We build remote-handling cells. An operator outside the cell steers a robot arm by hand and has to feel what it touches, or he breaks glassware and jams fittings. Each console needs one pole-mounted hand controller with force feedback: it reads the hand's position and angle in six axes and pushes back in all six. We fit 60 a year.

The controller bolts to our console bench, which has four M8 holes on a 98 mm circle. The right hand holds it, and the forearm must come in freely from that side. The room is dry, clean and at 10 to 35 °C, and shifts last eight hours. The hand must move freely when no force is commanded. The operator must be able to cut all force at once, and the handle must not drop when he does. The host computer uses USB or RS232/RS422. Mains voltage stays outside the controller.

A finished unit should cost us no more than EUR 8,000 to build. Our maker is a general precision shop with machining, sheet metal, welding and printing. It has outside suppliers for castings, mouldings, springs, coatings, circuit boards and drive parts.

| Need | Target |
|---|---|
| Hand travel, a rounded space | 160 mm across at its widest, 110 mm along its centre line |
| Hand rotation | roll 200°, pitch 180°, yaw 180° |
| Lasting force at the grip | 12 N |
| Lasting twist about each wrist axis | 0.4 N m |
| Smallest motion read | 0.02 mm, 0.02° |
| Careless push at the grip, any direction | 100 N without damage |
| Middle of the grip above the bench | 550 to 650 mm |
| Back of stand to front of handle, mid-position | 750 mm at most |
| Mass with stand | 10 kg at most |
| Supply | 24 V DC, 120 W |

---

Two loads set the sizes. The motors must hold 12 N at the grip for hours, and the structure must survive a 100 N push. A third requirement rules out most ordinary drives: with no force commanded, the hand should feel almost nothing. That means low friction, low moving mass and no backlash.

**Keeping the heavy motors off the hand**

A serial arm of six joints is the obvious layout, but it carries its own motors. A motor strong enough for the large axes weighs about 0.5 kg. Two of them out on the arm add 10 N of dead weight, nearly the whole rated force. A six-legged platform keeps every motor still, but cannot turn anywhere near 180°. I split the work. Three arms on a fixed base move a platform that cannot tilt, and a small serial wrist on that platform does the turning.

Each arm is 85 mm long and drives two parallel 178 mm bars, 76 mm apart. The arms swing from 18° behind radial to 82° ahead of it. With all three together, the platform goes from 251 to 403 mm ahead of the base's rear seam, so the stroke is 152 mm. At mid-stroke, 80 mm off centre in any direction needs arm angles between about 4° and 72°, which is inside the stops.

**Torque without gear feel**

At mid-stroke, 12 N sideways loads one pair of bars with about 12 N, or 1.0 N m at its arm. I estimate that 17.8 N of platform, wrist and handle hangs on the arms, which costs the upper arm another 1.5 N m all day. Counterweights would cancel that but double what the hand must accelerate. An extension spring on a 10 mm lever does it with little mass. The upper spring pulls 149 N at an effective 9.0 mm, which gives 1.34 N m. The lower two pull 107 N at 7.2 mm, or 0.77 N m each. With the springs I estimate 2.9 N m at worst across the space.

A 40 mm coreless brushed motor gives 0.187 N m continuously. It has no cogging, but it needs a reduction of at least 16. Half a degree of play in a planetary gearbox would be 0.7 mm at the elbow. A strain-wave gear has no play, but it drags, and six of them strain the cost aim. I use a wire rope instead. It winds round a 7 mm capstan and is anchored at both ends of a 67 mm radius rim on the arm. The ratio is (134 + 0.6)/(7 + 0.6) = 17.7, so each arm has 3.3 N m. Each rope end is wound on a peg that is turned to set the tension and then clamped.

An encoder of 2,000 lines gives 8,000 × 17.71 = 141,700 counts a turn, or about 0.004 mm at the elbow.

**The wrist**

Roll and pitch use 104 mm wheels and 6.5 mm capstans, a ratio of 15. With a 0.058 N m motor that is 0.87 N m. The middle of the grip is at most 60 mm from the pitch axis, so 12 N needs 0.72 N m. The yaw motor stands in the handle and runs round a fixed 53 mm drum. Its ratio of 7.7 gives 0.45 N m, against the 0.35 N m that 12 N needs at 29 mm. One motor type serves all three axes.

The roll axis is turned 34° in plan, and the pitch hub and its link lie on the operator's left. The right forearm comes in past nothing. A left-handed unit would need a mirrored wrist.

**What 100 N does**

The bars converge 51 mm ahead of the platform, so a sideways push at the grip has a lever of 178 mm about that point, or 17.8 N m. The worst leg takes 16 N m of this. The bosses of arms and lugs are 30 mm wide, so the two 8 × 19 × 6 bearings in each stand 24 mm apart and see 16/0.024 = 670 N at mid-stroke, under their static rating of roughly 0.9 kN. In a 20 mm boss they would be 14 mm apart and see about 1.1 kN each. Larger ones would need larger bosses and more moving mass. The corners of the space load them harder; these are still to be worked out, and may call for more width. They must also show whether the arm shafts' bearings hold: 14 mm apart in the posts, these see 1.1 kN of a static 1.4 kN or so, before the spring's pull. The roll hub's bearings stand only 13 mm apart, up to 151 mm behind the grip, and see 15.1/0.013 = 1.2 kN, about their whole static rating; that hub must be wider.

The arm shafts, cross shafts and bar pins are 42CrMo4, because 16 N m bends the 8 mm arm shaft at over 300 MPa, and the thinner pins and shaft ends see about 200 MPa. Sector arms, bars, lugs and rope wheels are 7075, for strength at low mass. The wrist bracket, elbow link and handle frame are 6061. Every pair of bearings is preloaded by a wave washer, and the nut, collar, lever or pin that closes the stack seats on the shaft itself, so tightening cannot crush the balls.

The pole is stainless tube, 40 × 2 mm. A 100 N downward push acts 584 mm from it and lowers the grip by 1.4 mm through the pole's bending; a 30 mm tube of the same wall would give 3.5 mm. It is 442 mm long, which puts the grip at 590 mm. It stands under the rear of the base, not behind it, to save bench depth. Four M5 screws clamp the head. At 5 kN each, friction holds about 120 N m against the 58 N m of a sideways push. The foot uses the same clamp cap.

**Making sixty**

Sixty sets a year do not pay for moulds for this many covers. The two large base covers are filament-printed in PETG. The smaller ones are powder-printed in nylon, which also gives springy catches for the trim. All but the light strips are painted. Most metal parts are milled or turned from stock, with each bearing seat cut in the same set-up as the rope track or motor pilot that must run true to it. The base plate and the wheels' lids are cut from plate and sheet. Motors, encoders, ropes, slip rings and all 48 ball bearings are bought.

**Cables and stopping**

An outside supply feeds 24 V to one controller board behind the base plate. Each base motor has its own seven-core cable. Two wrist cables follow the right arm and one of its bars, with slack at the elbow and platform, and slip rings pass the leads through the roll and pitch hubs. A rocker switch, a watchdog or an outside stop button cuts the power to all six motor bridges. The encoders stay live. Six relays on the board then short all six motors, and with the springs carrying most of the weight near mid-stroke the wrist sinks slowly there, and faster toward the ends of travel. Brakes would add friction and mass. Even so, each base motor must get a spring-applied brake, in a longer pod, that the switched 24 V line holds open; their torque, weight and share of the 120 W have to be worked out. Behind the roll and pitch motors there is no room for one, and the roll slip ring has no way left for its leads, so the wrist has only its relays; how slowly the handle then tips is to be tested. Shorted motors never hold, so the wrist must be redrawn with a balanced handle or room for brakes.

**Assembly and service**

Each leg is built on its post, with motor, sector, rope and spring, and then screwed to the base plate. The wrist goes on the platform, the six bars join it to the arms, and the handle follows. Crowns and rear cover come last. Snapped-in grilles and light strips hide their screws and lift out at a notch.

**Check against the brief**

- Travel: met, 160 mm across at mid-stroke and 152 mm along.
- Rotation: roll met at 230° and yaw at 200°, except in the two corners below. Pitch is missed, at 128°. A few degrees below −48° the handle would meet the roll disc. With yaw past 135° and pitch past 58° the handle's head can reach the pitch motor's cover, and near 180° of yaw its body can reach the capstan hood. Only the controller keeps it out of those corners, and a firm push beats it, so stops must be added there. Would 128° of pitch do for your work? More needs a redrawn wrist: a longer elbow link, which also lengthens the lever on the leg bearings, a pitch motor out of the handle's way, and a longer rim for its rope than the 171° drawn.
- 12 N: to be tested, over a full shift at 35 °C. The arms have 3.3 N m for an estimated 2.9. Pitch has only 0.15 N m left for the handle's own weight.
- 0.4 N m: yaw has 0.45 N m before friction; roll and pitch have 0.87 N m before the wrist's weight. To be tested.
- Resolution: met in encoder steps. Yaw is the coarsest angle at 0.011°, and position stays below 0.01 mm in the working space. At the hand it is not shown: at 4 N/mm, 0.02 mm is 0.08 N, and more friction than that hides it. Friction and stiffness must be worked out.
- 100 N: missed. At mid-stroke the bearings of the cross shafts hold, with 670 N of roughly 900 N. In the corners of the space they see more, and neither they nor the arm shafts' bearings are shown to hold there. The roll hub's bearings have no margin while the handle points forward.
- Grip height: met, 590 mm. Depth: met, 666 mm from the foot's rear edge. Bench: met, with four 9 mm holes on a 98 mm circle.
- Mass: met as drawn. The budget is 7.5 kg, and my sum with foot and pole is nearer 8.5 kg, which leaves 1.5 kg for the brakes and the other changes.
- Supply: 24 V with a 5 A fuse; power with all six motors loaded and the three brakes held open is to be tested.
- Host link: met, with USB and DE-9 sockets on the base.
- Free movement: to be tested, for friction.
- Cutting the force: met. Not dropping: missed in part. The arms sink, slowly near mid-stroke and faster toward the ends of travel, until their brakes are worked out. The handle can still tip against its shorted motors until the wrist is redrawn; how slowly is to be tested.
- Cost: not costed, and must be before release. Printed covers, rope drives, two motor types and shared parts serve it.

Three weak spots remain. I estimate the structure at only about 4 N/mm at the handle, mostly from the slim wrist and base brackets, so a hard wall will feel soft until both are thickened. The upper spring's hooks may last only about 100,000 full strokes, though small motions should not wear them out; a less stressed spring is needed. Rope life on such thin capstans is also to be tested.

I have not yet put the brakes, a wrist with more pitch or the other changes above into the model that follows. I will not release it until the brakes and those changes are in, the bearing loads in the corners are worked out, the unit is costed and the pitch question is answered.

design.py (build123d, millimetres) builds the pieces and their assembly, and ends with product, the parts list, where each made piece names the folder of its shop programs. Part 1 of 4:

FILE: design.py
"""Six-axis force-feedback hand controller on a pole: a rope-driven delta stage that carries a rope-driven wrist."""

import functools
import math

from build123d import *


# ---------------------------------------------------------------- skeleton
# The head's frame: X forward along the delta's centre line from the rear cover's seam, Z up.
# Each leg is that frame turned about X; in it t runs across, toward the pod, and r outward.
HEIGHT = 600  # centre line above the bench
PIVOT_X, PIVOT_R = 150, 89
ARM_LENGTH, ARM_ANGLE = 85, 30  # forward of radial
BAR_LENGTH, BAR_SPACING = 178, 76
PLATFORM_R = 45
WRIST_X, WRIST_Y, WRIST_ANGLE = 506.5, -29, 34  # where roll and pitch axes cross; the roll axis in plan
YAW_A, YAW_B = 30, 8.5  # the yaw axis in the wrist's frame: A along the roll axis, B along the pitch axis
ARM_RANGE, ROLL_RANGE, PITCH_RANGE, YAW_RANGE = (-48, 52), (-115, 115), (-48, 80), (-20, 180)  # from stop to stop

ELBOW_X = PIVOT_X + ARM_LENGTH * math.sin(math.radians(ARM_ANGLE))
ELBOW_R = PIVOT_R + ARM_LENGTH * math.cos(math.radians(ARM_ANGLE))
BAR_ANGLE = math.degrees(math.asin((ELBOW_R - PLATFORM_R) / BAR_LENGTH))
PLATFORM_X = ELBOW_X + BAR_LENGTH * math.cos(math.radians(BAR_ANGLE))

# ---------------------------------------------------------------- standard parts
PITCH = {2: 0.4, 2.5: 0.45, 3: 0.5, 4: 0.7, 5: 0.8, 6: 1}  # ISO 261 coarse
CLEARANCE = {2: 2.4, 2.5: 2.9, 3: 3.4, 4: 4.5, 5: 5.5, 6: 6.6, 8: 9}  # ISO 273 medium
CAP_HEAD = {2: 3.8, 2.5: 4.5, 3: 5.5, 4: 7, 5: 8.5, 6: 10}  # ISO 4762
COUNTERBORE = {2: 4.4, 3: 6.2, 4: 7.6, 5: 9.5, 6: 11}
COUNTERSINK = 2.24  # ISO 10642: the head, in diameters
LEAD_IN, GAP = 0.3, 0.3  # chamfer at seats; room round printed covers
TIGHT, EASY, SEAT, SMALL_SEAT, GLUE = -0.02, 0.02, -0.015, -0.01, 0.1  # on a hole: for a pressed dowel, a slipping dowel, outer rings (N7), a glued liner
# Flanged ball bearings: bore, outside, width, flange, flange width, inner ring's land
F694, F688, F698, F608, F6802 = (4, 11, 4, 12.5, 1, 6.4), (8, 16, 5, 18, 1.1, 10.6), (8, 19, 6, 22, 1.5, 11.1), (8, 22, 7, 25, 1.5, 12.1), (15, 24, 5, 26, 1.1, 17.9)
# A wave washer on one inner ring preloads each pair of bearings; what closes the stack seats on a shoulder of the shaft, so no screw's force goes through the balls.
WAVE_GAP, WAVE_DRAWN, WAVE_FREE = 0.5, 0.7, 1.2
EYE_WAVE, SHAFT_WAVE, HUB_WAVE = (5.6, 4.1, 15), (10.5, 8.1, 30), (17.8, 15.2, 40)  # outside, bore, newtons
# Coreless motors: diameter, length, encoder, its length, pilot, shaft, its length, screw, screw circle, screws
BASE_MOTOR = (40, 71, 30, 12, 15, 6, 9, 3, 26, 4)
WRIST_MOTOR = (26, 57, 16, 9, 10, 3, 14, 2, 19, 2)  # roll, pitch and yaw
WALL, THIN_WALL, SHEET = 2, 1.2, 1.5  # printed covers; those round a wrist motor; floors and lids of the rope wheels
SNAP_T, SNAP_BARB, SNAP_PLAY, SNAP_ARM, SNAP_W, PRY_W = 1.3, 0.4, 0.15, 6.5, 5, 4  # the arms that hold trim, and the notch for lifting it

# ---------------------------------------------------------------- stand
POLE_D, POLE_WALL, POLE_X = 40, 2, -28.5
FOOT_D, FOOT_FLANGE, FOOT_HUB, FOOT_H, FOOT_FLOOR, FOOT_CIRCLE, FOOT_HOLE = 118, 11, 74, 67, 15, 98, 24
CAP_H, CAP_PLUG, CAP_EDGE = 13, 10, 2.5
CLAMP_TOP, CLAMP_BOTTOM, CLAMP_REAR, CLAMP_FRONT = -143, -194, -62, 5
CLAMP_SPLIT, CLAMP_NEAR, CLAMP_CORNER, CLAMP_EDGE = -9, -55, -21, 1.2
CLAMP_FLARE = 12  # the cap's flanks open out, so that it takes tube as it is drawn
CLAMP_CAP = [(-62, -8), (-62, 7, 6), (-45, 26, 16), (-12, 26, 16), (5, 7, 6), (5, -8)]
PINCH_SCREWS, PINCH_SEAT = [(POLE_X + x, z) for x in (-26.5, 26.5) for z in (-156, -181)], 4
PANEL_W, PANEL_H, PANEL_R, PANEL_T = 55, 37, 5, 1.5
BLOCK_SCREWS, BLOCK_DOWELS, BLOCK_SEAT = [(-33, -156.5), (-33, -169)], [(-18, -168.5), (-46, -168.5)], -5
CRANK = [(52, -100, 10), (5, -143), (5, -194), (6.5, -194), (62, -104, 10)]  # the bracket's arm from the side

# ---------------------------------------------------------------- base, in (t, r)
BAND_IN, BAND_OUT, BAND_TIP = 13, 47, 115  # the three arms of the pinwheel
PLATE_X, PLATE_T, FACE_T = 42, 10, 10
FACE_OUT, FACE_TIP, FACE_WINDOW, WINDOW, WINDOW_R = 45, 58, 19, 17, 8
FACE_SCREWS = [(10.5, 39.5), (31, 34)]
FACE_RELIEF = (-35, 61)  # lets the lower oval housing out
PLATE_ARM = [(47, 66, 2), (28, 66, 4), (28, 111.5, 2), (-1, 111.5, 2), (-1, 66.7, 1), (11, 66.7, 2.6), (11, 60.6, 2.6)]
SHELL_WALL, SHELL_EDGE, EAR_R, EAR_IN = 2.5, 2, 15, 111.8
SHELL_SCREW, STACK_POST, BOARD_POST, FLANGE_HOLE = (21, 56), (31, -20), (22, 74), 8
DOME_X, DOME_R, DOME_TIP_R = -38, 480, 22
STRIP_T, STRIP_FROM, STRIP_TO, STRIP_W, STRIP_PROUD, STRIP_SUNK = 31, -30, 50, 7, 1.5, 1
WELL_FROM, WELL_TO, WELL_W, WELL_X = -12, 45, 4.4, -27.5  # the light well under each strip
BOARD_X, BOARD_T, BOARD_TIP, BOARD_EDGE, STACK_LENGTH = 2, 1.6, 84, 3.2, 25
SOCKET_X, JACK_X, PEDAL_X, SWITCH_R, JACK_R, USB_R, SERIAL_R = 22, 13.5, 30, -4, 13, 30, 49  # on the underside
MOTOR_PLUG, POWER_PLUG, STOP_PLUG, PEDAL_PLUG = (36.5, 75), (37.8, 43), (37.8, 13), (19, 50)  # on the board: one in each arm, three in the left arm
WRIST_PLUG, ROLL_PLUG, USB_PLUG, SERIAL_PLUG = (39.8, 35), (39.8, -4), (19.6, 62), (22, 37.5)  # in the right arm
USB_EARS, SERIAL_EARS = 28, 25  # panel USB type B; DE-9 of IEC 60807-3

# ---------------------------------------------------------------- legs, about the pivot: x forward, y inward, z toward the pod
ARM_DRUM, ARM_ROPE, BASE_CAPSTAN, FLANGE_RISE, ROPE_PLAY = 67, 0.6, 7, 0.4, 0.1
MOTOR_X = -(ARM_DRUM + ARM_ROPE + ROPE_PLAY + BASE_CAPSTAN / 2)
POST_REAR = PLATE_X + PLATE_T - PIVOT_X
POST_W, POST_LOW, POST_HIGH, POST_BOSS, POST_TOP, POST_FOOT, POST_SHOULDER, MOTOR_SEAT = 44, 13, 25, 35, 34, 12, 4, 17
POST_SCREWS, POST_DOWELS, HARNESS_HOLE = [(-14.5, 6), (14.5, 6)], [(0, 6), (-17.5, 19)], (-28, -11.5)
ARM_STOP_R, ARM_STOP_ANGLE, ARM_STOP_PIN, ARM_STOP_LENGTH, ARM_GROOVE_W, ARM_GROOVE_DEPTH = 17.2, -100, 5, 20, 6, 4
LEVER_R, LEVER_HUB, LEVER_W, LEVER_T, TANG_W, TANG_H, TANG_PLAY = 10, 16, 10, 5.5, 6, 2.5, 0.1  # the spring always takes up the play the same way
LEVER_BOSS, LEVER_H, LEVER_SCREW = 9, 9.5, 4  # the boss carries the lever pin close under the hook
LEVER_ANGLES = (-75, 55, 55)  # the wrist's weight swings the upper arm forward and the lower arms back
SPRING_ANCHOR, SPRING_Z, SPRING_NECK, HOOK_SEAT, HOOK_GROOVE = -46, 50.5, 7.5, 4.2, 3
ANCHOR_PIN_D, LEVER_PIN_D, PIN_LIMITS = 6, 5, (0, 0.01)  # the pressed ends, and their tolerance
UPPER_SPRING, LOWER_SPRING = (20, 2.8, 8, 47.5, 10), (20, 2.4, 9, 48.5, 35)  # outside, wire, coils, free length from hook to hook, initial tension in newtons
SPRING_WIRE = "EN 10270-1 DH, 1860 MPa"
POD_LOW, POD_TOP, POD_NOSE, POD_NOSE_TOP, POD_TAIL, POD_TAIL_TOP, POD_W, POD_W_TOP, POD_EDGE = 12, 108, 25, 12, -158, -134, 53, 45, 3.5
POD_KINK, POD_SLOPE = -60, 33.5
POD_SEAM = [(-170, 83), (-80, 83, 8), (-33, 47, 8), (0, 44), (40, 44)]
POD_SCREWS, POD_LUG, CROWN_FOOT, GRILLE_SNAPS, GRILLE_SPINE = [(-49, -14.5), (-49, 14.5)], 13.5, 3, (-107, -12), 8.5
GRILLE_FROM, GRILLE_TO, GRILLE_W, GRILLE_T, FLAT_RIB, SLOPE_RIB, RIB_GAP, VENT_W = -128, 13, 36, 3, 9.5, 5, 1.6, 24
OVAL_FROM, OVAL_TO, OVAL_W, OVAL_FACE, OVAL_DRAFT, OVAL_EDGE, OVAL_SLOT = -150, -55, 51, -16, 3, 4, -6.5
OVAL_CAP_L, OVAL_CAP_W, OVAL_CAP_X, OVAL_SEAM, SEAM_W = 75, 33, -101, -11.5, 0.5
OVAL_SCREWS, OVAL_SNAP = [(-125, -6), (-125, 6)], (12, 13)

# The sector arm: x along it to the elbow, its rim on the side of -y
SECTOR_T, SECTOR_EDGE, SECTOR_SLANT, BOSS_D, BOSS_W = 11, 12, 1, 24, 30
SECTOR_WALL, SECTOR_HUB, SECTOR_SPINE = 3, 44, -10  # what stays solid under the lid
SECTOR_LINES = [((10, 9.5), (56, -3)), ((9, 2.5), (36, -42)), ((7, -1.5), (-7, -54)), ((4, -6), (-45, -32)), ((-4, -6), (-57, 8))]
LINE_W, LINE_DEPTH = 2.5, 0.4
SECTOR_SCREWS = [(62, 6), (62, -92), (62, -186)]  # radius, angle
ARM_FLANGE, ARM_FLANGE_T, ARM_CIRCLE, ARM_PILOT, ARM_FLOOR = 24, 5, 17, 8, 4
SHAFT_LENGTH, SHAFT_END_D, SHAFT_FLAT, FLAT_LENGTH, COLLAR_D, COLLAR_W = 84, 6, 1.7, 12, 9, 4.5
COLLAR_THREAD, FINE_PITCH, RELIEF_W, RELIEF_DEPTH, COLLAR_FLANGE, COLLAR_FLANGE_W = 7, 0.5, 0.9, 0.35, 10.5, 2  # the flange has flats for a spanner of 9
EYE_D, EYE_NEAR, EYE_T, EYE_BLEND, BAR_W, BAR_EDGE = 14.5, 3.3, 9, 4, 7, 0.5
BAR_OUTER, BAR_INNER = [(11, 3.3), (133, -8.5, 8), (157, 3.3, 12)], [(149, 12.3, 8), (128, 4, 8), (11, 12.3)]
PIN_THREAD, PIN_HEAD, PIN_HEAD_H, PIN_STUD, PIN_STUD_H = 4.6, 5.6, 1.5, 4, 8.5

# ---------------------------------------------------------------- platform
LUG_D, LUG_STEP, LUG_TANG, LUG_END, LUG_SCREW_R, LUG_SCREW_T = 24, 8, 3, 24, 27.5, 4.5
PLATFORM_T, PLATFORM_TIP, PLATFORM_SIDE = 7, 33, 27.5
WRIST_SCREWS, WRIST_DOWELS = [(y, z) for y in (-8.5, 8.5) for z in (-8.5, 8.5)], [(0, 13), (-13, 0)]
HARNESS_WAY, HARNESS_BORE, GUIDE_SCREW_Z, GUIDE_L = 5.5, 8, -14, 12
HOME_W, HOME_END, HOME_PROUD, HOME_SCREW_Z = 8, -65, 2.5, -23.5

# ---------------------------------------------------------------- wrist
WRIST_DRUM, WRIST_ROPE, WRIST_CAPSTAN, WRIST_RISE = 52, 0.45, 6.5, 0.3
WRIST_CENTRES = WRIST_DRUM + WRIST_ROPE + ROPE_PLAY + WRIST_CAPSTAN / 2
DISC_A, DISC_T, PITCH_B, PITCH_T = -82, 15, -62, 11  # the faces toward the hubs
HUB_D, HUB_GAP, HUB_W, HUB_BOSS, HUB_FLOOR = 39, 1, 18, 29, 3.5
HUB_FLANGE, HUB_FLANGE_T, HUB_CIRCLE, HUB_PILOT, HUB_BORE, HUB_THREAD, HUB_NUT, HUB_NUT_T = 29, 2.5, 23.6, 17.8, 10.1, 14, 22, 3.5
GROOVE_R, GROOVE_W, GROOVE_DEPTH, YAW_GROOVE_R, STOP_PIN = 16.3, 3.6, 3, 12.3, 3
BRACKET_REAR, BRACKET_FRONT, BRACKET_H, BRACKET_NECK, BRACKET_CORNER, BRACKET_FOOT, BRACKET_BEND = -94, -88, 36, 30, 127, 6, 10
ROLL_SEAT, PITCH_SEAT, MOTOR_WALL = -92, -42, 4  # motor faces
ROLL_HUB_END, ROLL_BAR_END, SLEEVE_END, SLEEVE_B, SLEEVE_W, SLEEVE_H, SLEEVE_TIP = -114, -106, -159.5, 60, 37, 34, (57, 32, 28)
HOOD_END, HOOD_SCREWS = -61, [(72, -6), (72, 6)]
ROLL_LUG, ROLL_LUG_SCREWS, LINK_LUG, LINK_LUG_SCREWS = (19, 41), (23, 37), (-47, -21), (-43, -25)
POST_LINER, LINK_LINER, DRUM_LINER = (10, 8, 12), (4, 3, 28), (4, 3, 41)  # nylon tubes round the cables
SLIP_RING, ROTOR_FLATS, INLINE_PLUG = (10, 18, 5, 3), 3, (14, 12, 6)  # the capsule and the stub of its rotor; a mated in-line plug
HUB_CAP_D, HUB_CAP_T = 28, 1.5
LINK_H, LINK_IN, LINK_OUT, LINK_NOSE, LINK_SLOT, LINK_BAR_END, LINK_HUB_END = 25, -64, -72, -44, -50, -82, -90.5
LINK_SCREWS, NOSE_CHAMFER = [(-74.5, -7), (-74.5, 7)], 5  # the chamfer clears the yoke at the upper stop
TUNNEL_H, TUNNEL_END, TUNNEL_ROOM, TUNNEL_SCREWS = 28.8, 38, 28, [(32, -6), (32, 6)]
DISC_SCREWS = [(47.5, 60), (47.5, -60), (47.5, 149), (47.5, -149)]  # radius, angle
DISC_BLOCK, DISC_BLOCK_W, DISC_WAY, MOTOR_RELIEF = -28, 30, 5.2, 0.6  # the link's seat, in one with the rim and the hub's ring, and the cable's way through it
JUNCTION_ANGLE, JUNCTION_R, JUNCTION_L, JUNCTION_W = -25, 30, 52, 20
JUNCTION_HOLES, JUNCTION_PLUGS = [(20, 5), (-10, 5)], {"in": (-4.3, -5.8), "yaw": (16.8, -5.8), "pitch": (-21.8, 0)}
PITCH_EDGE, PITCH_LEDGE, PITCH_REBATE = 18, 31, 6
PITCH_TOP = [(25, 22, 3), (25, 45.5), (21.5, 49), (9, 49), (5.5, 45.5, 1.6), (2, 51.5)]
PITCH_SCREWS, YOKE_SCREWS = [(47.5, 97), (47.5, 150), (47.5, 245)], [(10, 37), (19.5, 37)]
YOKE_LOW, YOKE_TOP, YOKE_R, YOKE_REAR, YOKE_FRONT, YOKE_BLOCK, CHANNEL_A, CHANNEL_W = 43, 49, 24.5, 5.5, 25, -42, 14.75, 3.2
YOKE_SLEEVE, YOKE_BEND, YOKE_SLOT = (3, 2.4), 7, 12  # the sleeve of the yaw motor's cable at its bend
YOKE_LID_SCREW, DRUM_SCREWS, YOKE_EDGE, YOKE_LID_EDGE = (10.4, -48), [(19.5, 66), (19.5, 200), (19.5, 285)], 1.2, 1.2  # one chamfer runs over yoke and lid
YAW_DRUM, DRUM_LOW, DRUM_PILOT, YAW_BORE, YAW_END = 26.5, 33, 12, 4.1, -1.5
YAW_CENTRES = YAW_DRUM + WRIST_ROPE + ROPE_PLAY + WRIST_CAPSTAN / 2

# ---------------------------------------------------------------- handle, about the yaw axis
HANDLE_W, HANDLE_LOW, HANDLE_SEAM, DECK_LOW, DECK_TOP, THROAT_TOP, THROAT_R = 33, -70, 2, 27, 32, 50, 29.5
GRIP = {-72.5: (15.5, 52, 36), 2: (5.5, 52, 36), 24: (5.5, 52, 36), 58: (4, 46.5, 34)}  # height: rear, front, width
GRIP_R, GRIP_EDGE, DECK_EDGE, TOP_CAP = 14, 3, 1.2, (24.5, 31, 26, 10)  # the cap: centre, length, width, radius
CORE_REAR, CORE_FRONT, CORE_W, CORE_LOW = -16, 22, 28.6, 4
SIDE_SCREWS, BODY_SCREWS = [(x, z) for x in (7, -7) for z in (9.5, 21.5)], [(x, y) for x in (16, -12) for y in (-10, 10)]
HAND = (29, 0, -10)  # the middle of the grip

# ---------------------------------------------------------------- ropes
# Each end of a rope leaves its rim round a horn and is wound on a peg, which is turned with a pin spanner to set the tension and then clamped by its screw.
# For each wheel: the horn's angle and the peg's place, at the clockwise end and at the other.
ARM_ANCHORS = (-176, (-43, -4.5), -30, (37, -21.5))
ROLL_ANCHORS = (-149, (-24.5, -27), 149, (-24.5, 27))
PITCH_ANCHORS = (97, (-9, 30.5), 268, (-2, -31.5))
YAW_ANCHORS = (-248, (-13.5, 4.5), 8, (14, -3.5))
ARM_HORN, WRIST_HORN, YAW_HORN, WINDOW_W = 5, 4.5, 3.5, 3.2
# Heights above a wheel's outer face
PEG_SEAT, ROPE_Z, ANCHOR_H, PEG_TOP = 3.5, 5.8, 6.5, 9.2
ANCHOR_D, PEG_DRUM, PEG_D, PEG_TRACK, PEG_HOLE, PEG_CIRCLE = 6, 11, 13.5, (0.7, 3.9), 1.6, 9.8
GROOVE_ROOM, PEG_TURNS = 0.05, 3  # between the turns on a capstan; turns on a peg
CLIP_L, CLIP_WAY, CLIP_WALL = 6, (5.6, 3), 0.8  # clips of the wrist's two cables


# ================================================================ drawing aids
UP, DOWN = (Align.CENTER, Align.CENTER, Align.MIN), (Align.CENTER, Align.CENTER, Align.MAX)
CUT, KEEP = Mode.SUBTRACT, Mode.INTERSECT


def polar(radius, angle):
    return radius * math.cos(math.radians(angle)), radius * math.sin(math.radians(angle))


def turned(point, angle):
    """A point, or a corner with its radius, turned about the origin."""
    c, s = polar(1, angle)
    return (point[0] * c - point[1] * s, point[0] * s + point[1] * c, *point[2:])


def thrice(points):
    return [turned(p, 120 * k) for k in range(3) for p in points]


def bolt_circle(d, count):
    return [polar(d / 2, 180 / count + 360 * k / count) for k in range(count)]


def outline(corners):
    """A face through corners (x, y), rounded where a corner is (x, y, radius)."""
    face = Face(Wire.make_polygon([c[:2] for c in corners]))
    for x, y, *radius in corners:
        if radius:
            face = face.fillet_2d(radius[0], [face.vertices().sort_by_distance((x, y, 0))[0]])
    return face if face.normal_at().Z > 0 else -face


def rectangle(x0, x1, y0, y1, *radius):
    return outline([(x0, y0, *radius), (x1, y0, *radius), (x1, y1, *radius), (x0, y1, *radius)])


def level(z):
    return Plane.XY.offset(z)


def side(y):
    """Sketch plane with coordinates (x, z), facing -y."""
    return Plane.XZ.offset(-y)


def end(x):
    """Sketch plane with coordinates (y, z), facing +x."""
    return Plane.YZ.offset(x)


def entries(plane, points, back):
    """Places on the plane whose -z points into the work; back: the work lies on the plane's front."""
    return [plane.location * Pos(*p) * Rot(180 * back, 0, 0) for p in points]


def prism(plane, sketch, amount, mode=Mode.ADD):
    extrude(plane * sketch, amount, dir=plane.z_dir, mode=mode)


def block(x0, x1, y0, y1, z0, z1, mode=Mode.ADD):
    with Locations((x0, y0, z0)):
        Box(x1 - x0, y1 - y0, z1 - z0, align=Align.MIN, mode=mode)


def bosses(plane, points, d, height, mode=Mode.ADD):
    with Locations(*entries(plane, points, height < 0)):
        Cylinder(d / 2, abs(height), align=UP, mode=mode)


def drilled(plane, points, d, depth, back=False):
    bosses(plane, points, d, depth if back else -depth, CUT)


def sunk(plane, points, d, mouth, depth, back=False):
    with Locations(*entries(plane, points, back)):
        CounterSinkHole(d / 2, mouth / 2, depth, counter_sink_angle=90)


def countersunk(plane, points, size, depth, back=False):
    sunk(plane, points, CLEARANCE[size], COUNTERSINK * size, depth, back)


def counterbored(plane, points, size, seat, depth, back=False):
    drilled(plane, points, COUNTERBORE[size], seat, back)
    drilled(plane, points, CLEARANCE[size], depth, back)


def tapped(plane, points, size, depth, back=False):
    """A blind thread with the tap drill's run-out under it."""
    drilled(plane, points, size, depth, back)
    drilled(plane, points, size - PITCH[size], depth + 2 * PITCH[size], back)


def reamed(plane, points, d, depth, back=False, blind=False):
    """A dowel's hole with its lead-in; a blind one is drilled a little deeper than it is reamed."""
    sunk(plane, points, d, d + 2 * LEAD_IN, depth, back)
    if blind:
        drilled(plane, points, round(d) - 0.2, depth + 0.6, back)


def bearing_seats(plane, point, bearing, length):
    """One bore for a pair of flanged bearings, with a recess for the flange and a lead-in at each end."""
    _, outside, _, flange, rim, _ = bearing
    drilled(plane, [point], outside + (SEAT if outside > 10 else SMALL_SEAT), length)
    for face, way in ((plane, -1), (plane.offset(-length), 1)):
        drilled(face, [point], flange + 0.2, rim, way > 0)
        with Locations(*entries(face.offset(way * rim), [point], way > 0)):
            Cone(outside / 2 - LEAD_IN, outside / 2 + LEAD_IN, 2 * LEAD_IN, align=DOWN, mode=CUT)


def lathe(profile):
    """Revolves corners (radius, z) about Z."""
    revolve(Plane.XZ * outline(profile), Axis.Z)


def pinwheel(inset=0.0, tip=BAND_TIP, inside=(), outside=()):
    """The base's outline: a triangle whose sides run on as three arms."""
    near, far = BAND_IN + inset, BAND_OUT - inset
    crotch = (far + near / 2) / math.sin(math.radians(60))
    return thrice([(far, tip - inset, *outside), (near, tip - inset, *outside), (near, crotch, *inside)])


def triangle(inradius, radius):
    return thrice([(-2 * inradius, 0, radius)])


def stop_angles(travel, pin, radius, d=STOP_PIN, width=GROOVE_W):
    """Where the two buffers stand for a pin at that angle: half a degree past each end of the travel."""
    room = 0.5 + 2 * math.degrees(math.asin((d + width) / 4 / radius))
    return pin + travel[0] - room, pin + travel[1] + room


def stop_groove(radius, angles, width=GROOVE_W):
    with BuildSketch() as groove:
        SlotArc(Edge.make_circle(radius, start_angle=angles[0], end_angle=angles[1]), width)
    return groove.sketch


def corners_of(sketch):
    """The vertices at which a sketch's outline kinks."""
    def ways(vertex):
        return [edge % u for edge in sketch.edges() for u in (0, 1) if (edge @ u - Vector(vertex)).length < 1e-4]

    return [v for v in sketch.vertices() if ways(v)[0].cross(ways(v)[1]).length > 0.02]


def border(faces):
    """The edges round a patch of faces."""
    edges = [edge for face in faces for edge in face.edges()]
    return ShapeList(edge for edge in edges if edges.count(edge) == 1)


def heading(a, b):
    return math.degrees(math.atan2(b[1] - a[1], b[0] - a[0]))


def horns(radius, anchors, horn):
    return [polar(radius - horn, angle) for angle in anchors[::2]]


def rope_windows(radius, anchors, horn):
    """Two slots through a wheel's rim; on the rope's side the rim runs smoothly into the horn."""
    with BuildSketch() as windows:
        for angle, way in zip(anchors[::2], (-1, 1)):
            add(Rot(0, 0, angle) * rectangle(radius - 2 * horn, radius + 3, *sorted((way * 0.3, way * (horn + WINDOW_W)))))
        with Locations(*horns(radius, anchors, horn)):
            Circle(horn, mode=CUT)
    return windows.sketch


def rope_anchors(floor, anchors, way):
    """The seats and tapped studs of a wheel's two pegs; floor: its outer face, way: the side on which its room lies."""
    bosses(level(floor + way * SHEET), anchors[1::2], PEG_D, way * (PEG_SEAT - SHEET))
    bosses(level(floor + way * SHEET), anchors[1::2], ANCHOR_D, way * (ANCHOR_H - SHEET))
    tapped(level(floor + way * ANCHOR_H), anchors[1::2], 3, 4.1, way < 0)


def snap_arms(catches, width, length):
    """Each catch is a place on the edge that a barb hooks under: x points into the wall, z toward the trim."""
    back, face = -SNAP_PLAY - SNAP_T, -SNAP_PLAY
    profile = outline([(back, length), (face, length), (face, SNAP_PLAY), (SNAP_BARB, -SNAP_BARB), (SNAP_BARB, -0.7), (face - 0.3, -2.2), (back, -2.2)])
    for catch in catches:
        prism(Plane(catch * side(width / 2).location), profile, width)


def fine_thread(d, shoulder, tip):
    """Corners (radius, z) of a threaded end, from its shoulder through the relief to the chamfer at its tip."""
    way, root = math.copysign(1, tip - shoulder), d / 2 - RELIEF_DEPTH
    return [(root, shoulder), (root, shoulder + way * RELIEF_W), (d / 2, shoulder + way * RELIEF_W), (d / 2, tip - way * FINE_PITCH), (d / 2 - FINE_PITCH, tip)]


# ================================================================ stand
FOOT_CLAMP = Pos(-POLE_X, 0, FOOT_H - CLAMP_TOP)  # a second clamp cap grips the pole in the foot
FOOT_SCREWS = [(x - POLE_X, z + FOOT_H - CLAMP_TOP) for x, z in PINCH_SCREWS]
FOOT_PROFILE = [(FOOT_HOLE / 2, 0), (FOOT_D / 2, 0), (FOOT_D / 2, FOOT_FLANGE - 1), (FOOT_D / 2 - 1, FOOT_FLANGE), (FOOT_HUB / 2, FOOT_FLANGE, 3), (FOOT_HUB / 2, FOOT_H - 1),
                (FOOT_HUB / 2 - 1, FOOT_H), (POLE_D / 2 + 1, FOOT_H), (POLE_D / 2, FOOT_H - 1), (POLE_D / 2, FOOT_FLOOR), (FOOT_HOLE / 2, FOOT_FLOOR)]


def make_foot():
    with BuildPart() as foot:
        lathe(FOOT_PROFILE)
        block(-FOOT_HUB, FOOT_HUB, CLAMP_SPLIT, FOOT_HUB, FOOT_FLOOR, FOOT_H, CUT)
        sunk(level(FOOT_FLANGE), bolt_circle(FOOT_CIRCLE, 4), CLEARANCE[8], CLEARANCE[8] + 2 * LEAD_IN, FOOT_FLANGE)
        tapped(side(CLAMP_SPLIT), FOOT_SCREWS, 5, 8.5, back=True)
    return foot.part


POLE_LENGTH = HEIGHT + CLAMP_TOP - FOOT_FLOOR


def make_pole():
    with BuildPart() as pole:
        Cylinder(POLE_D / 2, POLE_LENGTH, align=UP)
        Hole(POLE_D / 2 - POLE_WALL)
    return pole.part


CAP_PLUG_D = POLE_D - 2 * POLE_WALL - 0.3


def make_pole_cap():
    with BuildPart() as cap:
        plug = CAP_PLUG_D / 2
        lathe([(0, -CAP_PLUG), (plug - 1, -CAP_PLUG), (plug, 1 - CAP_PLUG), (plug, 0), (POLE_D / 2 - 0.1, 0), (POLE_D / 2 - 0.1, CAP_H, CAP_EDGE), (0, CAP_H)])
    return cap.part


PANEL_ANGLE = heading((CLAMP_REAR, CLAMP_CORNER), (CLAMP_FRONT, CLAMP_NEAR))
PANEL = Plane(((CLAMP_REAR + CLAMP_FRONT) / 2, (CLAMP_CORNER + CLAMP_NEAR) / 2, (CLAMP_TOP + CLAMP_BOTTOM) / 2), (*polar(1, PANEL_ANGLE), 0), (*polar(1, PANEL_ANGLE - 90), 0))


def clamp_rims(half):
    """The level edges of a clamp half, but for those of the pole's seat."""
    return [e for e in half.edges().filter_by(Plane.XY) if math.hypot((e @ 0.5).X - POLE_X, (e @ 0.5).Y) > POLE_D / 2 + 2]


def make_clamp_block():
    with BuildPart() as clamp:
        with BuildSketch(level(CLAMP_BOTTOM)):
            add(outline([(CLAMP_REAR, CLAMP_SPLIT), (CLAMP_REAR, CLAMP_CORNER, 3), (CLAMP_FRONT, CLAMP_NEAR), (CLAMP_FRONT, CLAMP_SPLIT)]))
            with Locations((POLE_X, 0)):
                Circle(POLE_D / 2, mode=CUT)
        extrude(amount=CLAMP_TOP - CLAMP_BOTTOM)
        chamfer([e for e in clamp_rims(clamp) if e.center().Y < CLAMP_SPLIT - 1 and e.center().X < CLAMP_FRONT - 1], CLAMP_EDGE)
        prism(PANEL, rectangle(-PANEL_W / 2, PANEL_W / 2, -PANEL_H / 2, PANEL_H / 2, PANEL_R), -PANEL_T, CUT)
        tapped(side(CLAMP_SPLIT), PINCH_SCREWS, 5, 8.5, back=True)
        counterbored(end(CLAMP_REAR), BLOCK_SCREWS, 6, BLOCK_SEAT - CLAMP_REAR, CLAMP_FRONT - CLAMP_REAR, back=True)
        reamed(end(CLAMP_FRONT), BLOCK_DOWELS, 4 + TIGHT, 7, blind=True)
    return clamp.part


def make_clamp_cap():
    with BuildPart() as cap:
        with BuildSketch(level(CLAMP_BOTTOM)):
            add(outline(CLAMP_CAP))
            apex, slope = POLE_D / 2 / math.sin(math.radians(CLAMP_FLARE)), math.tan(math.radians(CLAMP_FLARE))
            add(outline([(POLE_X, apex, POLE_D / 2), *((POLE_X + way * slope * (apex + POLE_D), -POLE_D) for way in (-1, 1))]), mode=CUT)
        extrude(amount=CLAMP_TOP - CLAMP_BOTTOM)
        chamfer([e for e in clamp_rims(cap) if e.center().Y > CLAMP_CAP[0][1] + 1], CLAMP_EDGE)
        counterbored(side(PINCH_SEAT + POLE_D), PINCH_SCREWS, 5, POLE_D, 2 * POLE_D, back=True)
    return cap.part


def make_clamp_panel():
    with BuildPart() as panel:
        with BuildSketch():
            RectangleRounded(PANEL_W - 2 * GAP, PANEL_H - 2 * GAP, PANEL_R - GAP)
        extrude(amount=PANEL_T)
    return panel.part


FACE_X = PLATE_X + PLATE_T


def make_cranked_bracket():
    """The base's front plate and the arm that runs down from it to the clamp; z is the centre line."""
    with BuildPart() as bracket:
        corner = 2 * (FACE_TIP * math.sin(math.radians(60)) - FACE_OUT)
        rim = thrice([(FACE_OUT, FACE_TIP, 3), (corner, FACE_TIP, 3)])
        relief = turned((FACE_RELIEF[0], FACE_TIP, 8), 120)
        shoulder = relief[1] + (CLAMP_NEAR - relief[0]) * math.tan(math.radians(30))
        root = -(FACE_OUT + CLAMP_SPLIT / 2) / math.sin(math.radians(60))
        arm = [relief, (CLAMP_NEAR, shoulder, 6), (CLAMP_NEAR, CLAMP_BOTTOM), (CLAMP_SPLIT, CLAMP_BOTTOM), (CLAMP_SPLIT, root, 8)]
        prism(level(CLAMP_FRONT), outline(rim[:3] + arm + rim[4:]), FACE_X + FACE_T - CLAMP_FRONT)
        profile = [(z, x, *r) for x, z, *r in [(FACE_X, 2 * FACE_TIP), *CRANK, (FACE_X + FACE_T, 2 * FACE_TIP)]]
        prism(end(-2 * FACE_TIP), outline(profile), 4 * FACE_TIP, KEEP)
        broad = [f for f in bracket.faces() if abs(f.normal_at().Z) > 0.5 and f.center().Z > CLAMP_FRONT + 1]
        chamfer(border(broad).filter_by(lambda e: e.center().Z > CLAMP_FRONT + 2), CLAMP_EDGE)
        prism(level(FACE_X), outline(triangle(FACE_WINDOW, WINDOW_R + 1)), FACE_T, CUT)
        counterbored(level(FACE_X + FACE_T), thrice(FACE_SCREWS), 5, 5.5, FACE_T)
        tapped(level(CLAMP_FRONT), BLOCK_SCREWS, 6, 11.6, back=True)
        reamed(level(CLAMP_FRONT), BLOCK_DOWELS, 4 + EASY, 6, back=True, blind=True)
    return bracket.part


# ================================================================ base: x is t, y is r, z the centre line
def on_plate(points):
    """Points (y, z) of a post's foot, on the base plate."""
    return thrice([(z, PIVOT_R - y) for y, z in points])


def make_base_plate():
    with BuildPart() as plate:
        with BuildSketch(level(PLATE_X)):
            add(outline(thrice(PLATE_ARM)))
            add(outline(triangle(WINDOW, WINDOW_R)), mode=CUT)
        extrude(amount=PLATE_T)
        drilled(level(FACE_X), thrice(FACE_SCREWS), 5, PLATE_T)
        drilled(level(FACE_X), on_plate(POST_SCREWS), CLEARANCE[5], PLATE_T)
        reamed(level(FACE_X), on_plate(POST_DOWELS), 4 + EASY, PLATE_T)
        drilled(level(FACE_X), thrice([SHELL_SCREW, STACK_POST, BOARD_POST]), 3, PLATE_T)
    return plate.part


def ear(more=0.0):
    """The shell's tongue on the outer side of a pod, in (t, forward)."""
    return [(BAND_IN - 10 * more, -30), (BAND_OUT + more, -30), (BAND_OUT + more, FACE_X + more, EAR_R + more), (BAND_IN - 10 * more, FACE_X + more)]


SOCKET_WALL = Plane(Rot(0, 0, 240) * end(BAND_OUT).location)  # the underside, with coordinates (r, forward)


def make_base_shell():
    with BuildPart() as shell:
        with BuildSketch():
            add(outline(pinwheel()))
            add(outline(pinwheel(SHELL_WALL)), mode=CUT)
        extrude(amount=PLATE_X)
        for k in range(3):
            tip, flank = Plane(Rot(0, 0, 120 * k) * side(BAND_TIP).location), Plane(Rot(0, 0, 120 * k) * end(BAND_IN).location)
            prism(tip, rectangle(BAND_IN, BAND_OUT, PLATE_X - EAR_R, PLATE_X), BAND_TIP - EAR_IN + GAP, CUT)
            prism(tip, outline(ear()) & rectangle(0, BAND_TIP, 0, BAND_TIP), BAND_TIP - EAR_IN)
            prism(tip, rectangle(BAND_IN, BAND_OUT - EAR_R, 0, PLATE_X), BAND_TIP - EAR_IN + 1)
            inserts = [(PIVOT_R - y, PIVOT_X + x) for x, y in OVAL_SCREWS]
            bosses(flank, inserts, 9, 6)
            drilled(flank, inserts, 4, 6, back=True)
        prism(level(0), outline(pinwheel(outside=(SHELL_EDGE,))), FACE_X, KEEP)
        with BuildSketch(level(PLATE_X - 3)):  # the front flange
            add(outline(pinwheel(1, BOARD_POST[1] - 6)))
            add(outline(triangle(WINDOW, WINDOW_R)), mode=CUT)
            with Locations(*thrice(FACE_SCREWS + [STACK_POST])):
                Circle(FLANGE_HOLE / 2, mode=CUT)
            with Locations(*thrice([SHELL_SCREW])):
                Circle(CLEARANCE[3] / 2, mode=CUT)
        extrude(amount=3)
        with BuildSketch():
            add(outline(triangle(WINDOW + WALL, WINDOW_R + WALL)))
            add(outline(triangle(WINDOW, WINDOW_R)), mode=CUT)
        extrude(amount=PLATE_X)
        for r, across, along in ((SWITCH_R, 12.9, 19.2), (USB_R, 12.4, 13.4), (SERIAL_R, 10, 19.6)):
            prism(SOCKET_WALL, rectangle(r - across / 2, r + across / 2, SOCKET_X - along / 2, SOCKET_X + along / 2), -SHELL_WALL, CUT)
        drilled(SOCKET_WALL, [(JACK_R, JACK_X), (JACK_R, PEDAL_X)], 8.3, SHELL_WALL)
        drilled(SOCKET_WALL, SOCKET_SCREWS, CLEARANCE[3], SHELL_WALL)
    return shell.part


SOCKET_SCREWS = [(r, SOCKET_X + way * ears / 2) for r, ears in ((USB_R, USB_EARS), (SERIAL_R, SERIAL_EARS)) for way in (-1, 1)]
STACK_END = BOARD_X - BOARD_T - STACK_LENGTH


@functools.cache
def dome(inset):
    with BuildPart() as ball:
        with BuildSketch(Plane.YZ):
            with Locations((0, DOME_X + DOME_R)):
                Circle(DOME_R - inset)
            add(rectangle(0, 2 * BAND_TIP, 2 * DOME_X, 5), mode=KEEP)
        revolve(axis=Axis.Z)
    return ball.part


def rear_body(inset):
    with BuildPart() as body:
        prism(level(0), outline(pinwheel(inset)), 2 * DOME_X)
        add(dome(inset), mode=KEEP)
        tips = [e for e in body.edges() if e.geom_type != GeomType.LINE and math.hypot(e.center().X, e.center().Y) > BAND_TIP - 5]
        fillet(tips, DOME_TIP_R - inset)
    return body.part


def strip_outline(more=0.0):
    with BuildSketch() as strip:
        with Locations((STRIP_T, (STRIP_FROM + STRIP_TO) / 2)):
            SlotOverall(STRIP_TO - STRIP_FROM + 2 * more, STRIP_W + 2 * more, rotation=90)
    return strip.sketch


def light_well(wall=0.0):
    return rectangle(STRIP_T - WELL_W / 2 - wall, STRIP_T + WELL_W / 2 + wall, WELL_FROM - wall, WELL_TO + wall)


def make_rear_cover():
    with BuildPart() as filling:  # the central tube, the screw bosses and a well under each strip
        prism(level(0), outline(triangle(WINDOW + WALL, WINDOW_R + WALL)), DOME_X)
        bosses(level(STACK_END), thrice([STACK_POST]), 10, DOME_X)
        for k in range(3):
            prism(level(WELL_X), Rot(0, 0, 120 * k) * light_well(WALL), DOME_X)
        add(dome(1.5), mode=KEEP)
    with BuildPart() as recesses:
        for k in range(3):
            prism(level(0), Rot(0, 0, 120 * k) * strip_outline(0.15), 2 * DOME_X)
        add(dome(STRIP_SUNK), mode=CUT)
    with BuildPart() as cover:
        add(rear_body(0))
        back = [f for f in cover.faces() if f.geom_type != GeomType.PLANE or math.hypot(f.center().X, f.center().Y) > BAND_TIP]
        fillet(border(back).filter_by(lambda e: e.center().Z < -0.5), SHELL_EDGE)
        add(rear_body(SHELL_WALL), mode=CUT)
        add(filling.part)
        add(recesses.part, mode=CUT)
        prism(level(0), outline(triangle(WINDOW, WINDOW_R)), 2 * DOME_X, CUT)
        counterbored(level(DOME_X), thrice([STACK_POST]), 3, STACK_END - 3 - DOME_X, -DOME_X, back=True)
        for k in range(3):
            prism(level(WELL_X), Rot(0, 0, 120 * k) * light_well(), DOME_X, CUT)
            lip = EAR_IN - 1.2  # a tongue into each arm of the shell
            prism(level(-4), Rot(0, 0, 120 * k) * rectangle(BAND_IN + 3, BAND_OUT - 3, lip - 2, BAND_TIP - 1.7), 4)
            prism(level(0), Rot(0, 0, 120 * k) * rectangle(BAND_IN + 3, BAND_OUT - 3, lip - 2, lip), 3)
    return cover.part


def make_light_strip():
    with BuildPart() as notch:
        block(STRIP_T - PRY_W / 2, STRIP_T + PRY_W / 2, STRIP_TO - 2, STRIP_TO + 1, 2 * DOME_X, 0)
        add(dome(-0.6), mode=KEEP)
    with BuildPart() as strip:
        prism(level(0), strip_outline(), 2 * DOME_X)
        add(dome(STRIP_SUNK), mode=CUT)
        snap_arms([Pos(STRIP_T, r, WELL_X) * Rot(0, 0, angle) * Rot(180, 0, 0) for r, angle in ((WELL_FROM, -90), (WELL_TO, 90))], WELL_W - 2 * GAP, 2 * SNAP_ARM)
        add(dome(-STRIP_PROUD), mode=KEEP)
        add(notch.part, mode=CUT)
    return strip.part


# The board's parts face the rear cover, so its x is -t.
BOARD_OUTLINE = [(-x, y, *r) for x, y, *r in pinwheel(BOARD_EDGE, BOARD_TIP + BOARD_EDGE, (2,), (2,))]
BOARD_WINDOW = [(-x, y, r) for x, y, r in triangle(WINDOW + WALL + 0.7, WINDOW_R + WALL + 0.7)]
BOARD_HOLES = [(-x, y) for x, y in thrice([STACK_POST, BOARD_POST])]


def make_controller_board():
    with BuildPart() as board:
        with BuildSketch():
            add(outline(BOARD_OUTLINE))
            add(outline(BOARD_WINDOW), mode=CUT)
            with Locations(*BOARD_HOLES):
                Circle(1.6, mode=CUT)
        extrude(amount=BOARD_T)
    return board.part


# ================================================================ legs
ARM_STOPS = stop_angles(ARM_RANGE, ARM_STOP_ANGLE + ARM_ANGLE - 90, ARM_STOP_R, ARM_STOP_PIN, ARM_GROOVE_W)
MOTOR_SCREWS = [(MOTOR_X + x, y) for x, y in bolt_circle(*BASE_MOTOR[8:])]


def make_post():
    with BuildPart() as post:
        with BuildSketch(level(POST_LOW)):
            add(outline([(POST_REAR, -POST_W / 2), (POST_SHOULDER, -POST_W / 2, 8), polar(POST_BOSS / 2, -40), polar(POST_BOSS / 2, 40), (POST_SHOULDER, POST_W / 2, 8), (POST_REAR, POST_W / 2)]))
        extrude(amount=POST_HIGH - POST_LOW)
        bosses(level(POST_LOW), [(0, 0)], POST_BOSS, POST_TOP - POST_LOW)
        block(POST_REAR, POST_REAR + POST_FOOT, -POST_W / 2, POST_W / 2, 0, POST_LOW)
        bearing_seats(level(POST_TOP), (0, 0), F608, POST_TOP - POST_LOW)
        drilled(level(POST_HIGH), [(MOTOR_X, 0)], BASE_MOTOR[0] + 0.6, POST_HIGH - MOTOR_SEAT)
        sunk(level(MOTOR_SEAT), [(MOTOR_X, 0)], BASE_MOTOR[4], BASE_MOTOR[4] + 2 * LEAD_IN, MOTOR_SEAT - POST_LOW)
        drilled(level(MOTOR_SEAT), MOTOR_SCREWS, CLEARANCE[3], MOTOR_SEAT - POST_LOW)
        drilled(level(POST_HIGH), POD_SCREWS, 3, POST_HIGH - POST_LOW)
        drilled(level(POST_HIGH), [HARNESS_HOLE], POST_LINER[0] + GLUE, POST_HIGH - POST_LOW)
        reamed(level(POST_HIGH), [(SPRING_ANCHOR, 0)], ANCHOR_PIN_D + TIGHT, POST_HIGH - POST_LOW)
        prism(level(POST_LOW), stop_groove(ARM_STOP_R, ARM_STOPS, ARM_GROOVE_W), ARM_GROOVE_DEPTH, CUT)
        drilled(end(POST_REAR), POST_SCREWS, 5, POST_FOOT, back=True)
        reamed(end(POST_REAR), POST_DOWELS, 4 + TIGHT, 5.5, back=True, blind=True)
    return post.part


def capstan(drum, length, collar, collar_w, bore, depth, screw, screw_z):
    """From z = 0 at the collar's face; a blind bore ends in the drill's point."""
    # The drum has a shallow helical groove with a wide floor for the rope, drawn plain
    r, drill = bore / 2, bore / 2 - 0.1
    floor = [(r, length)] if depth == length else [(0, length), (0, depth + 0.6 + 0.6 * drill), (drill, depth + 0.6), (drill, depth), (r, depth)]
    with BuildPart() as part:
        lathe([(r + LEAD_IN, 0), (collar / 2, 0), (collar / 2, collar_w), (drum / 2, collar_w), (drum / 2, length - LEAD_IN), (drum / 2 - LEAD_IN, length), *floor, (r, LEAD_IN)])
        drilled(end(collar / 2), [(0, screw_z)], screw, collar / 2)
    return part.part


BASE_CAPSTAN_SIZES = (BASE_CAPSTAN, 20, 14, 9.5, BASE_MOTOR[5], 7.8, 3, 5.5)
ROLL_CAPSTAN_SIZES = (WRIST_CAPSTAN, 19, 9.5, 4, WRIST_MOTOR[5], 19, 2, 2)
SHORT_CAPSTAN_SIZES = (WRIST_CAPSTAN, 14, 9.5, 4, WRIST_MOTOR[5], 14, 2, 2)


def make_base_capstan():
    return capstan(*BASE_CAPSTAN_SIZES)


def make_roll_capstan():
    return capstan(*ROLL_CAPSTAN_SIZES)


def make_short_capstan():
    return capstan(*SHORT_CAPSTAN_SIZES)


LEVER_LOW = POST_TOP + WAVE_GAP
LEVER_TOP, ARM_SHAFT_END = LEVER_LOW + LEVER_H, LEVER_LOW + TANG_H
ARM_SHAFT = [(0, SECTOR_T / 2 - ARM_FLOOR), (ARM_PILOT / 2 - 0.01 - LEAD_IN, SECTOR_T / 2 - ARM_FLOOR), (ARM_PILOT / 2 - 0.01, SECTOR_T / 2 - ARM_FLOOR + LEAD_IN), (ARM_PILOT / 2 - 0.01, SECTOR_T / 2),
             (ARM_FLANGE / 2, SECTOR_T / 2), (ARM_FLANGE / 2, SECTOR_T / 2 + ARM_FLANGE_T), (F608[5] / 2 - 0.3, SECTOR_T / 2 + ARM_FLANGE_T), (F608[5] / 2 - 0.3, POST_LOW), (F608[0] / 2, POST_LOW),
             (F608[0] / 2, ARM_SHAFT_END - 0.5), (F608[0] / 2 - 0.5, ARM_SHAFT_END), (0, ARM_SHAFT_END)]
TANG_ROOT = LEVER_LOW - 0.1


def make_arm_shaft():
    """Two flats at its end drive the spring lever."""
    with BuildPart() as shaft:
        lathe(ARM_SHAFT)
        drilled(level(SECTOR_T / 2 + ARM_FLANGE_T), bolt_circle(ARM_CIRCLE, 4), 3, ARM_FLANGE_T)
        for way in (-1, 1):
            block(-F608[0], F608[0], *sorted((way * TANG_W / 2, way * TANG_W)), TANG_ROOT, ARM_SHAFT_END, CUT)
        tapped(level(ARM_SHAFT_END), [(0, 0)], LEVER_SCREW, 8.5)
    return shaft.part


def spring_lever(angle):
    """Points along x; the floor of its pocket seats on the shaft's end."""
    with BuildPart() as lever:
        with BuildSketch() as plan:
            Circle(LEVER_HUB / 2)
            with Locations((LEVER_R / 2, 0)):
                SlotCenterToCenter(LEVER_R, LEVER_W)
            fillet([v for v in plan.vertices() if abs(math.hypot(v.X, v.Y) - LEVER_HUB / 2) < 0.01 and abs(v.Y) > 1], 3)
        extrude(amount=LEVER_T)
        bosses(level(0), [(LEVER_R, 0)], LEVER_BOSS, LEVER_H)
        with BuildSketch():
            RectangleRounded(F608[0] + 0.6, TANG_W + TANG_PLAY, 1.6, rotation=ARM_ANGLE - 90 - angle)
        extrude(amount=TANG_H, mode=CUT)
        countersunk(level(LEVER_T), [(0, 0)], LEVER_SCREW, LEVER_T)
        reamed(level(LEVER_H), [(LEVER_R, 0)], LEVER_PIN_D + TIGHT, LEVER_H)
    return lever.part


def make_spring_lever():
    return spring_lever(LEVER_ANGLES[0])


def make_lower_spring_lever():
    return spring_lever(LEVER_ANGLES[1])


def spring_pin(d, seat, foot):
    """A pin pressed in up to its shoulder at z = 0, with a groove in its neck for the spring's hook."""
    r, neck, low, high = d / 2, SPRING_NECK / 2, SPRING_Z - foot - HOOK_GROOVE / 2, SPRING_Z - foot + HOOK_GROOVE / 2
    return [(0, -seat), (r - LEAD_IN, -seat), (r, LEAD_IN - seat), (r, 0), (neck, 0), (neck, low), (HOOK_SEAT / 2, low), (HOOK_SEAT / 2, high), (neck, high), (neck, high + 0.7), (neck - 0.3, high + 1), (0, high + 1)]


ANCHOR_PIN, LEVER_PIN = spring_pin(ANCHOR_PIN_D, 11, POST_HIGH), spring_pin(LEVER_PIN_D, LEVER_H - 0.2, LEVER_TOP)


def make_anchor_pin():
    with BuildPart() as pin:
        lathe(ANCHOR_PIN)
    return pin.part


def make_lever_pin():
    with BuildPart() as pin:
        lathe(LEVER_PIN)
    return pin.part


SPRING_ENDS = [(Vector(SPRING_ANCHOR, 0, SPRING_Z), Vector(*polar(LEVER_R, angle), SPRING_Z)) for angle in LEVER_ANGLES]
SPRING_REACHES = [(HOOK_SEAT + sizes[1]) / 2 for sizes in (UPPER_SPRING, LOWER_SPRING, LOWER_SPRING)]  # from a pin's axis to the wire behind it
SPRING_LENGTHS = [(pin - anchor).length + 2 * reach for (anchor, pin), reach in zip(SPRING_ENDS, SPRING_REACHES)]

def balance_spring(sizes, length):
    # Each hook goes round its pin. The coils are drawn as a tube, and the hooks up to the middle of their wire
    outside, wire_d, *_ = sizes
    r = (outside - wire_d) / 2
    with BuildPart() as spring:
        bosses(level(r + 1), [(0, 0)], outside, length - 2 * r - 2)
        Hole(outside / 2 - wire_d)
        with Locations(*[Pos(0, 0, z) * Rot(90, 0, 0) for z in (r, length - r)]):
            Torus(r, wire_d / 2)
        block(-outside, outside, -outside, outside, 0, length, KEEP)
    return spring.part


def make_balance_spring():
    return balance_spring(UPPER_SPRING, SPRING_LENGTHS[0])


def make_lower_balance_spring():
    return balance_spring(LOWER_SPRING, SPRING_LENGTHS[1])


@functools.cache
def pod_taper(inset):
    """The pod's drafted sides, before its face is cut."""
    with BuildPart() as taper:
        for z, tail, nose, width in ((POD_LOW, POD_TAIL, POD_NOSE, POD_W), (POD_TOP, POD_TAIL_TOP, POD_NOSE_TOP, POD_W_TOP)):
            with BuildSketch(level(z)):
                with Locations(((tail + nose) / 2, 0)):
                    SlotOverall(nose - tail - 2 * inset, width - 2 * inset)
        loft(ruled=True)
    return taper.part


def under(line, drop=0.0):
    """All that lies under a line of the pod's side view."""
    return outline([(line[0][0], -20), *((x, z - drop, *r) for x, z, *r in line), (line[-1][0], -20)])


def pod_face(x):
    return POD_TOP - 0.5 - max(x - POD_KINK, 0) * math.tan(math.radians(POD_SLOPE))


POD_FACE = [(-170, pod_face(-170)), (POD_KINK, pod_face(POD_KINK), 14), (40, pod_face(40))]


def grille_outline(more=0.0):
    with BuildSketch() as plan:
        with Locations(((GRILLE_FROM + GRILLE_TO) / 2, 0)):
            SlotOverall(GRILLE_TO - GRILLE_FROM + 2 * more, GRILLE_W + 2 * more)
    return plan.sketch


def make_pod_shell():
    with BuildPart() as lip:  # locates the crown at both ends
        add(pod_taper(1))
        prism(side(POD_W), under(POD_SEAM, 0.5), 2 * POD_W, KEEP)
        with BuildPart():
            add(pod_taper(WALL + 0.2))
            prism(side(POD_W), under(POD_SEAM, -3), 2 * POD_W, KEEP)
        add(pod_taper(WALL + 1.4), mode=CUT)
        prism(side(POD_W), under(POD_SEAM, 3), 2 * POD_W, CUT)
        block(-105, -5, -POD_W, POD_W, 0, POD_TOP, CUT)
    with BuildPart() as lugs:
        for x, y in POD_SCREWS:
            prism(level(POST_HIGH), rectangle(x - 4.5, x + 4.5, *sorted((math.copysign(abs(y) - 4.5, y), 2 * y)), 2), POD_LUG)
        add(pod_taper(1), mode=KEEP)
    with BuildPart() as pod:
        add(pod_taper(0))
        add(pod_taper(WALL), mode=CUT)
        prism(side(POD_W), under(POD_SEAM), 2 * POD_W, KEEP)
        add(lip.part)
        add(lugs.part)
        block(-170, POST_REAR + GAP, PIVOT_R - EAR_IN, POD_W, 0, BAND_OUT + GAP, CUT)
        prism(side(0), outline([(x - PIVOT_X, t, *r) for t, x, *r in ear(GAP)]), POD_W, CUT)
        drilled(level(POST_HIGH + POD_LUG), POD_SCREWS, CLEARANCE[3], POD_LUG)
    return pod.part


GRILLE_LEDGE = 2.5
GRILLE_CATCHES = [Pos(x, way * (GRILLE_W / 2 - GRILLE_LEDGE), round(pod_face(x + SNAP_W / 2) - GRILLE_T - SNAP_ARM)) * Rot(0, 0, 90 * way) for x in GRILLE_SNAPS for way in (-1, 1)]


def make_pod_crown():
    with BuildPart() as room:
        add(pod_taper(WALL))
        prism(side(POD_W), under(POD_FACE, GRILLE_T + 2.5), 2 * POD_W, KEEP)
    with BuildPart() as recess:
        prism(level(0), grille_outline(0.2), 2 * POD_TOP)
        prism(side(POD_W), under(POD_FACE, GRILLE_T), 2 * POD_W, CUT)
    with BuildPart() as legs:  # carry the screws down to the shell's lugs
        bosses(level(POST_HIGH + POD_LUG), POD_SCREWS, 9, POD_TOP)
        prism(side(POD_W), under(POD_FACE, GRILLE_T + 0.5), 2 * POD_W, KEEP)
    with BuildPart() as catches:  # for the grille's barbs
        with Locations(*GRILLE_CATCHES):
            Box(POD_W, SNAP_W + 1, 3 * SNAP_ARM, align=(Align.MIN, Align.CENTER, Align.MIN))
        add(pod_taper(1), mode=KEEP)
        prism(side(POD_W), under(POD_FACE, GRILLE_T + 1.5), 2 * POD_W, KEEP)
    with BuildPart() as crown:
        add(pod_taper(0))
        prism(side(POD_W), under(POD_FACE), 2 * POD_W, KEEP)
        fillet([e for e in crown.edges() if all(abs((e @ u).Z - pod_face((e @ u).X)) < 1 for u in (0, 0.5, 1)) and abs((e @ 0.5).Y) + abs((e @ 0.5).X - POD_KINK) > 15], POD_EDGE)
        add(room.part, mode=CUT)
        prism(side(POD_W), under(POD_SEAM, -0.2), 2 * POD_W, CUT)
        prism(level(0), grille_outline(-GRILLE_LEDGE), 2 * POD_TOP, CUT)
        bosses(level(0), [(0, 0)], 2 * LEVER_R + SPRING_NECK + 2, SPRING_Z + HOOK_GROOVE / 2 + 2, CUT)  # room for the lever pin's swing
        add(catches.part)
        add(legs.part)
        add(recess.part, mode=CUT)
        counterbored(level(POD_TOP), POD_SCREWS, 3, POD_TOP - POST_HIGH - POD_LUG - CROWN_FOOT, POD_TOP)
    return crown.part


GRILLE_RIBS = [POD_KINK - 2 - FLAT_RIB * k for k in range(7)] + [POD_KINK + SLOPE_RIB * k for k in range(1, 14)]


def make_pod_grille():
    with BuildPart() as spines:  # two ribs under the grooves
        for y in (-GRILLE_SPINE, GRILLE_SPINE):
            prism(side(y + WALL / 2), under(POD_FACE, GRILLE_T - 0.5) - under(POD_FACE, 2 * GRILLE_T), WALL)
        prism(level(0), grille_outline(-GRILLE_LEDGE - 1), 2 * POD_TOP, KEEP)
    with BuildPart() as grille:
        prism(level(0), grille_outline(), 2 * POD_TOP)
        prism(side(POD_W), under(POD_FACE, GRILLE_T), 2 * POD_W, CUT)
        snap_arms(GRILLE_CATCHES, SNAP_W, 2 * SNAP_ARM)
        prism(side(POD_W), under(POD_FACE), 2 * POD_W, KEEP)
        block(GRILLE_FROM, GRILLE_FROM + 1, -PRY_W / 2, PRY_W / 2, 0, POD_TOP, CUT)
        with Locations(*[Pos(x, 0, pod_face(x)) * Rot(0, POD_SLOPE * (x > POD_KINK), 0) for x in GRILLE_RIBS]):
            Box(RIB_GAP, POD_W, 2.2, mode=CUT)
        with Locations(*[(x, 0, POD_TOP) for x in GRILLE_RIBS[:6]]):  # the grooves over the motor are open, for its air
            Box(RIB_GAP, VENT_W, 4 * GRILLE_T, mode=CUT)
        add(spines.part)
    return grille.part


def oval_body(inset):
    with BuildPart() as body:
        for z, less in ((POD_LOW - 0.2, inset), (OVAL_FACE + 1.5 * inset, inset + OVAL_DRAFT / 2)):
            with BuildSketch(level(z)):
                with Locations(((OVAL_FROM + OVAL_TO) / 2, 0)):
                    SlotOverall(OVAL_TO - OVAL_FROM - 2 * less, OVAL_W - 2 * less)
        loft(ruled=True)
        fillet(body.edges().group_by(Axis.Z)[0], OVAL_EDGE - inset)
    return body.part


OVAL_SEAT = OVAL_FACE + 1
OVAL_CATCHES = [Pos(i * OVAL_SNAP[0], j * OVAL_SNAP[1], SNAP_ARM) * Rot(0, 0, 90 * j) * Rot(180, 0, 0) for i in (-1, 1) for j in (-1, 1)]  # from the middle of the cap's seat
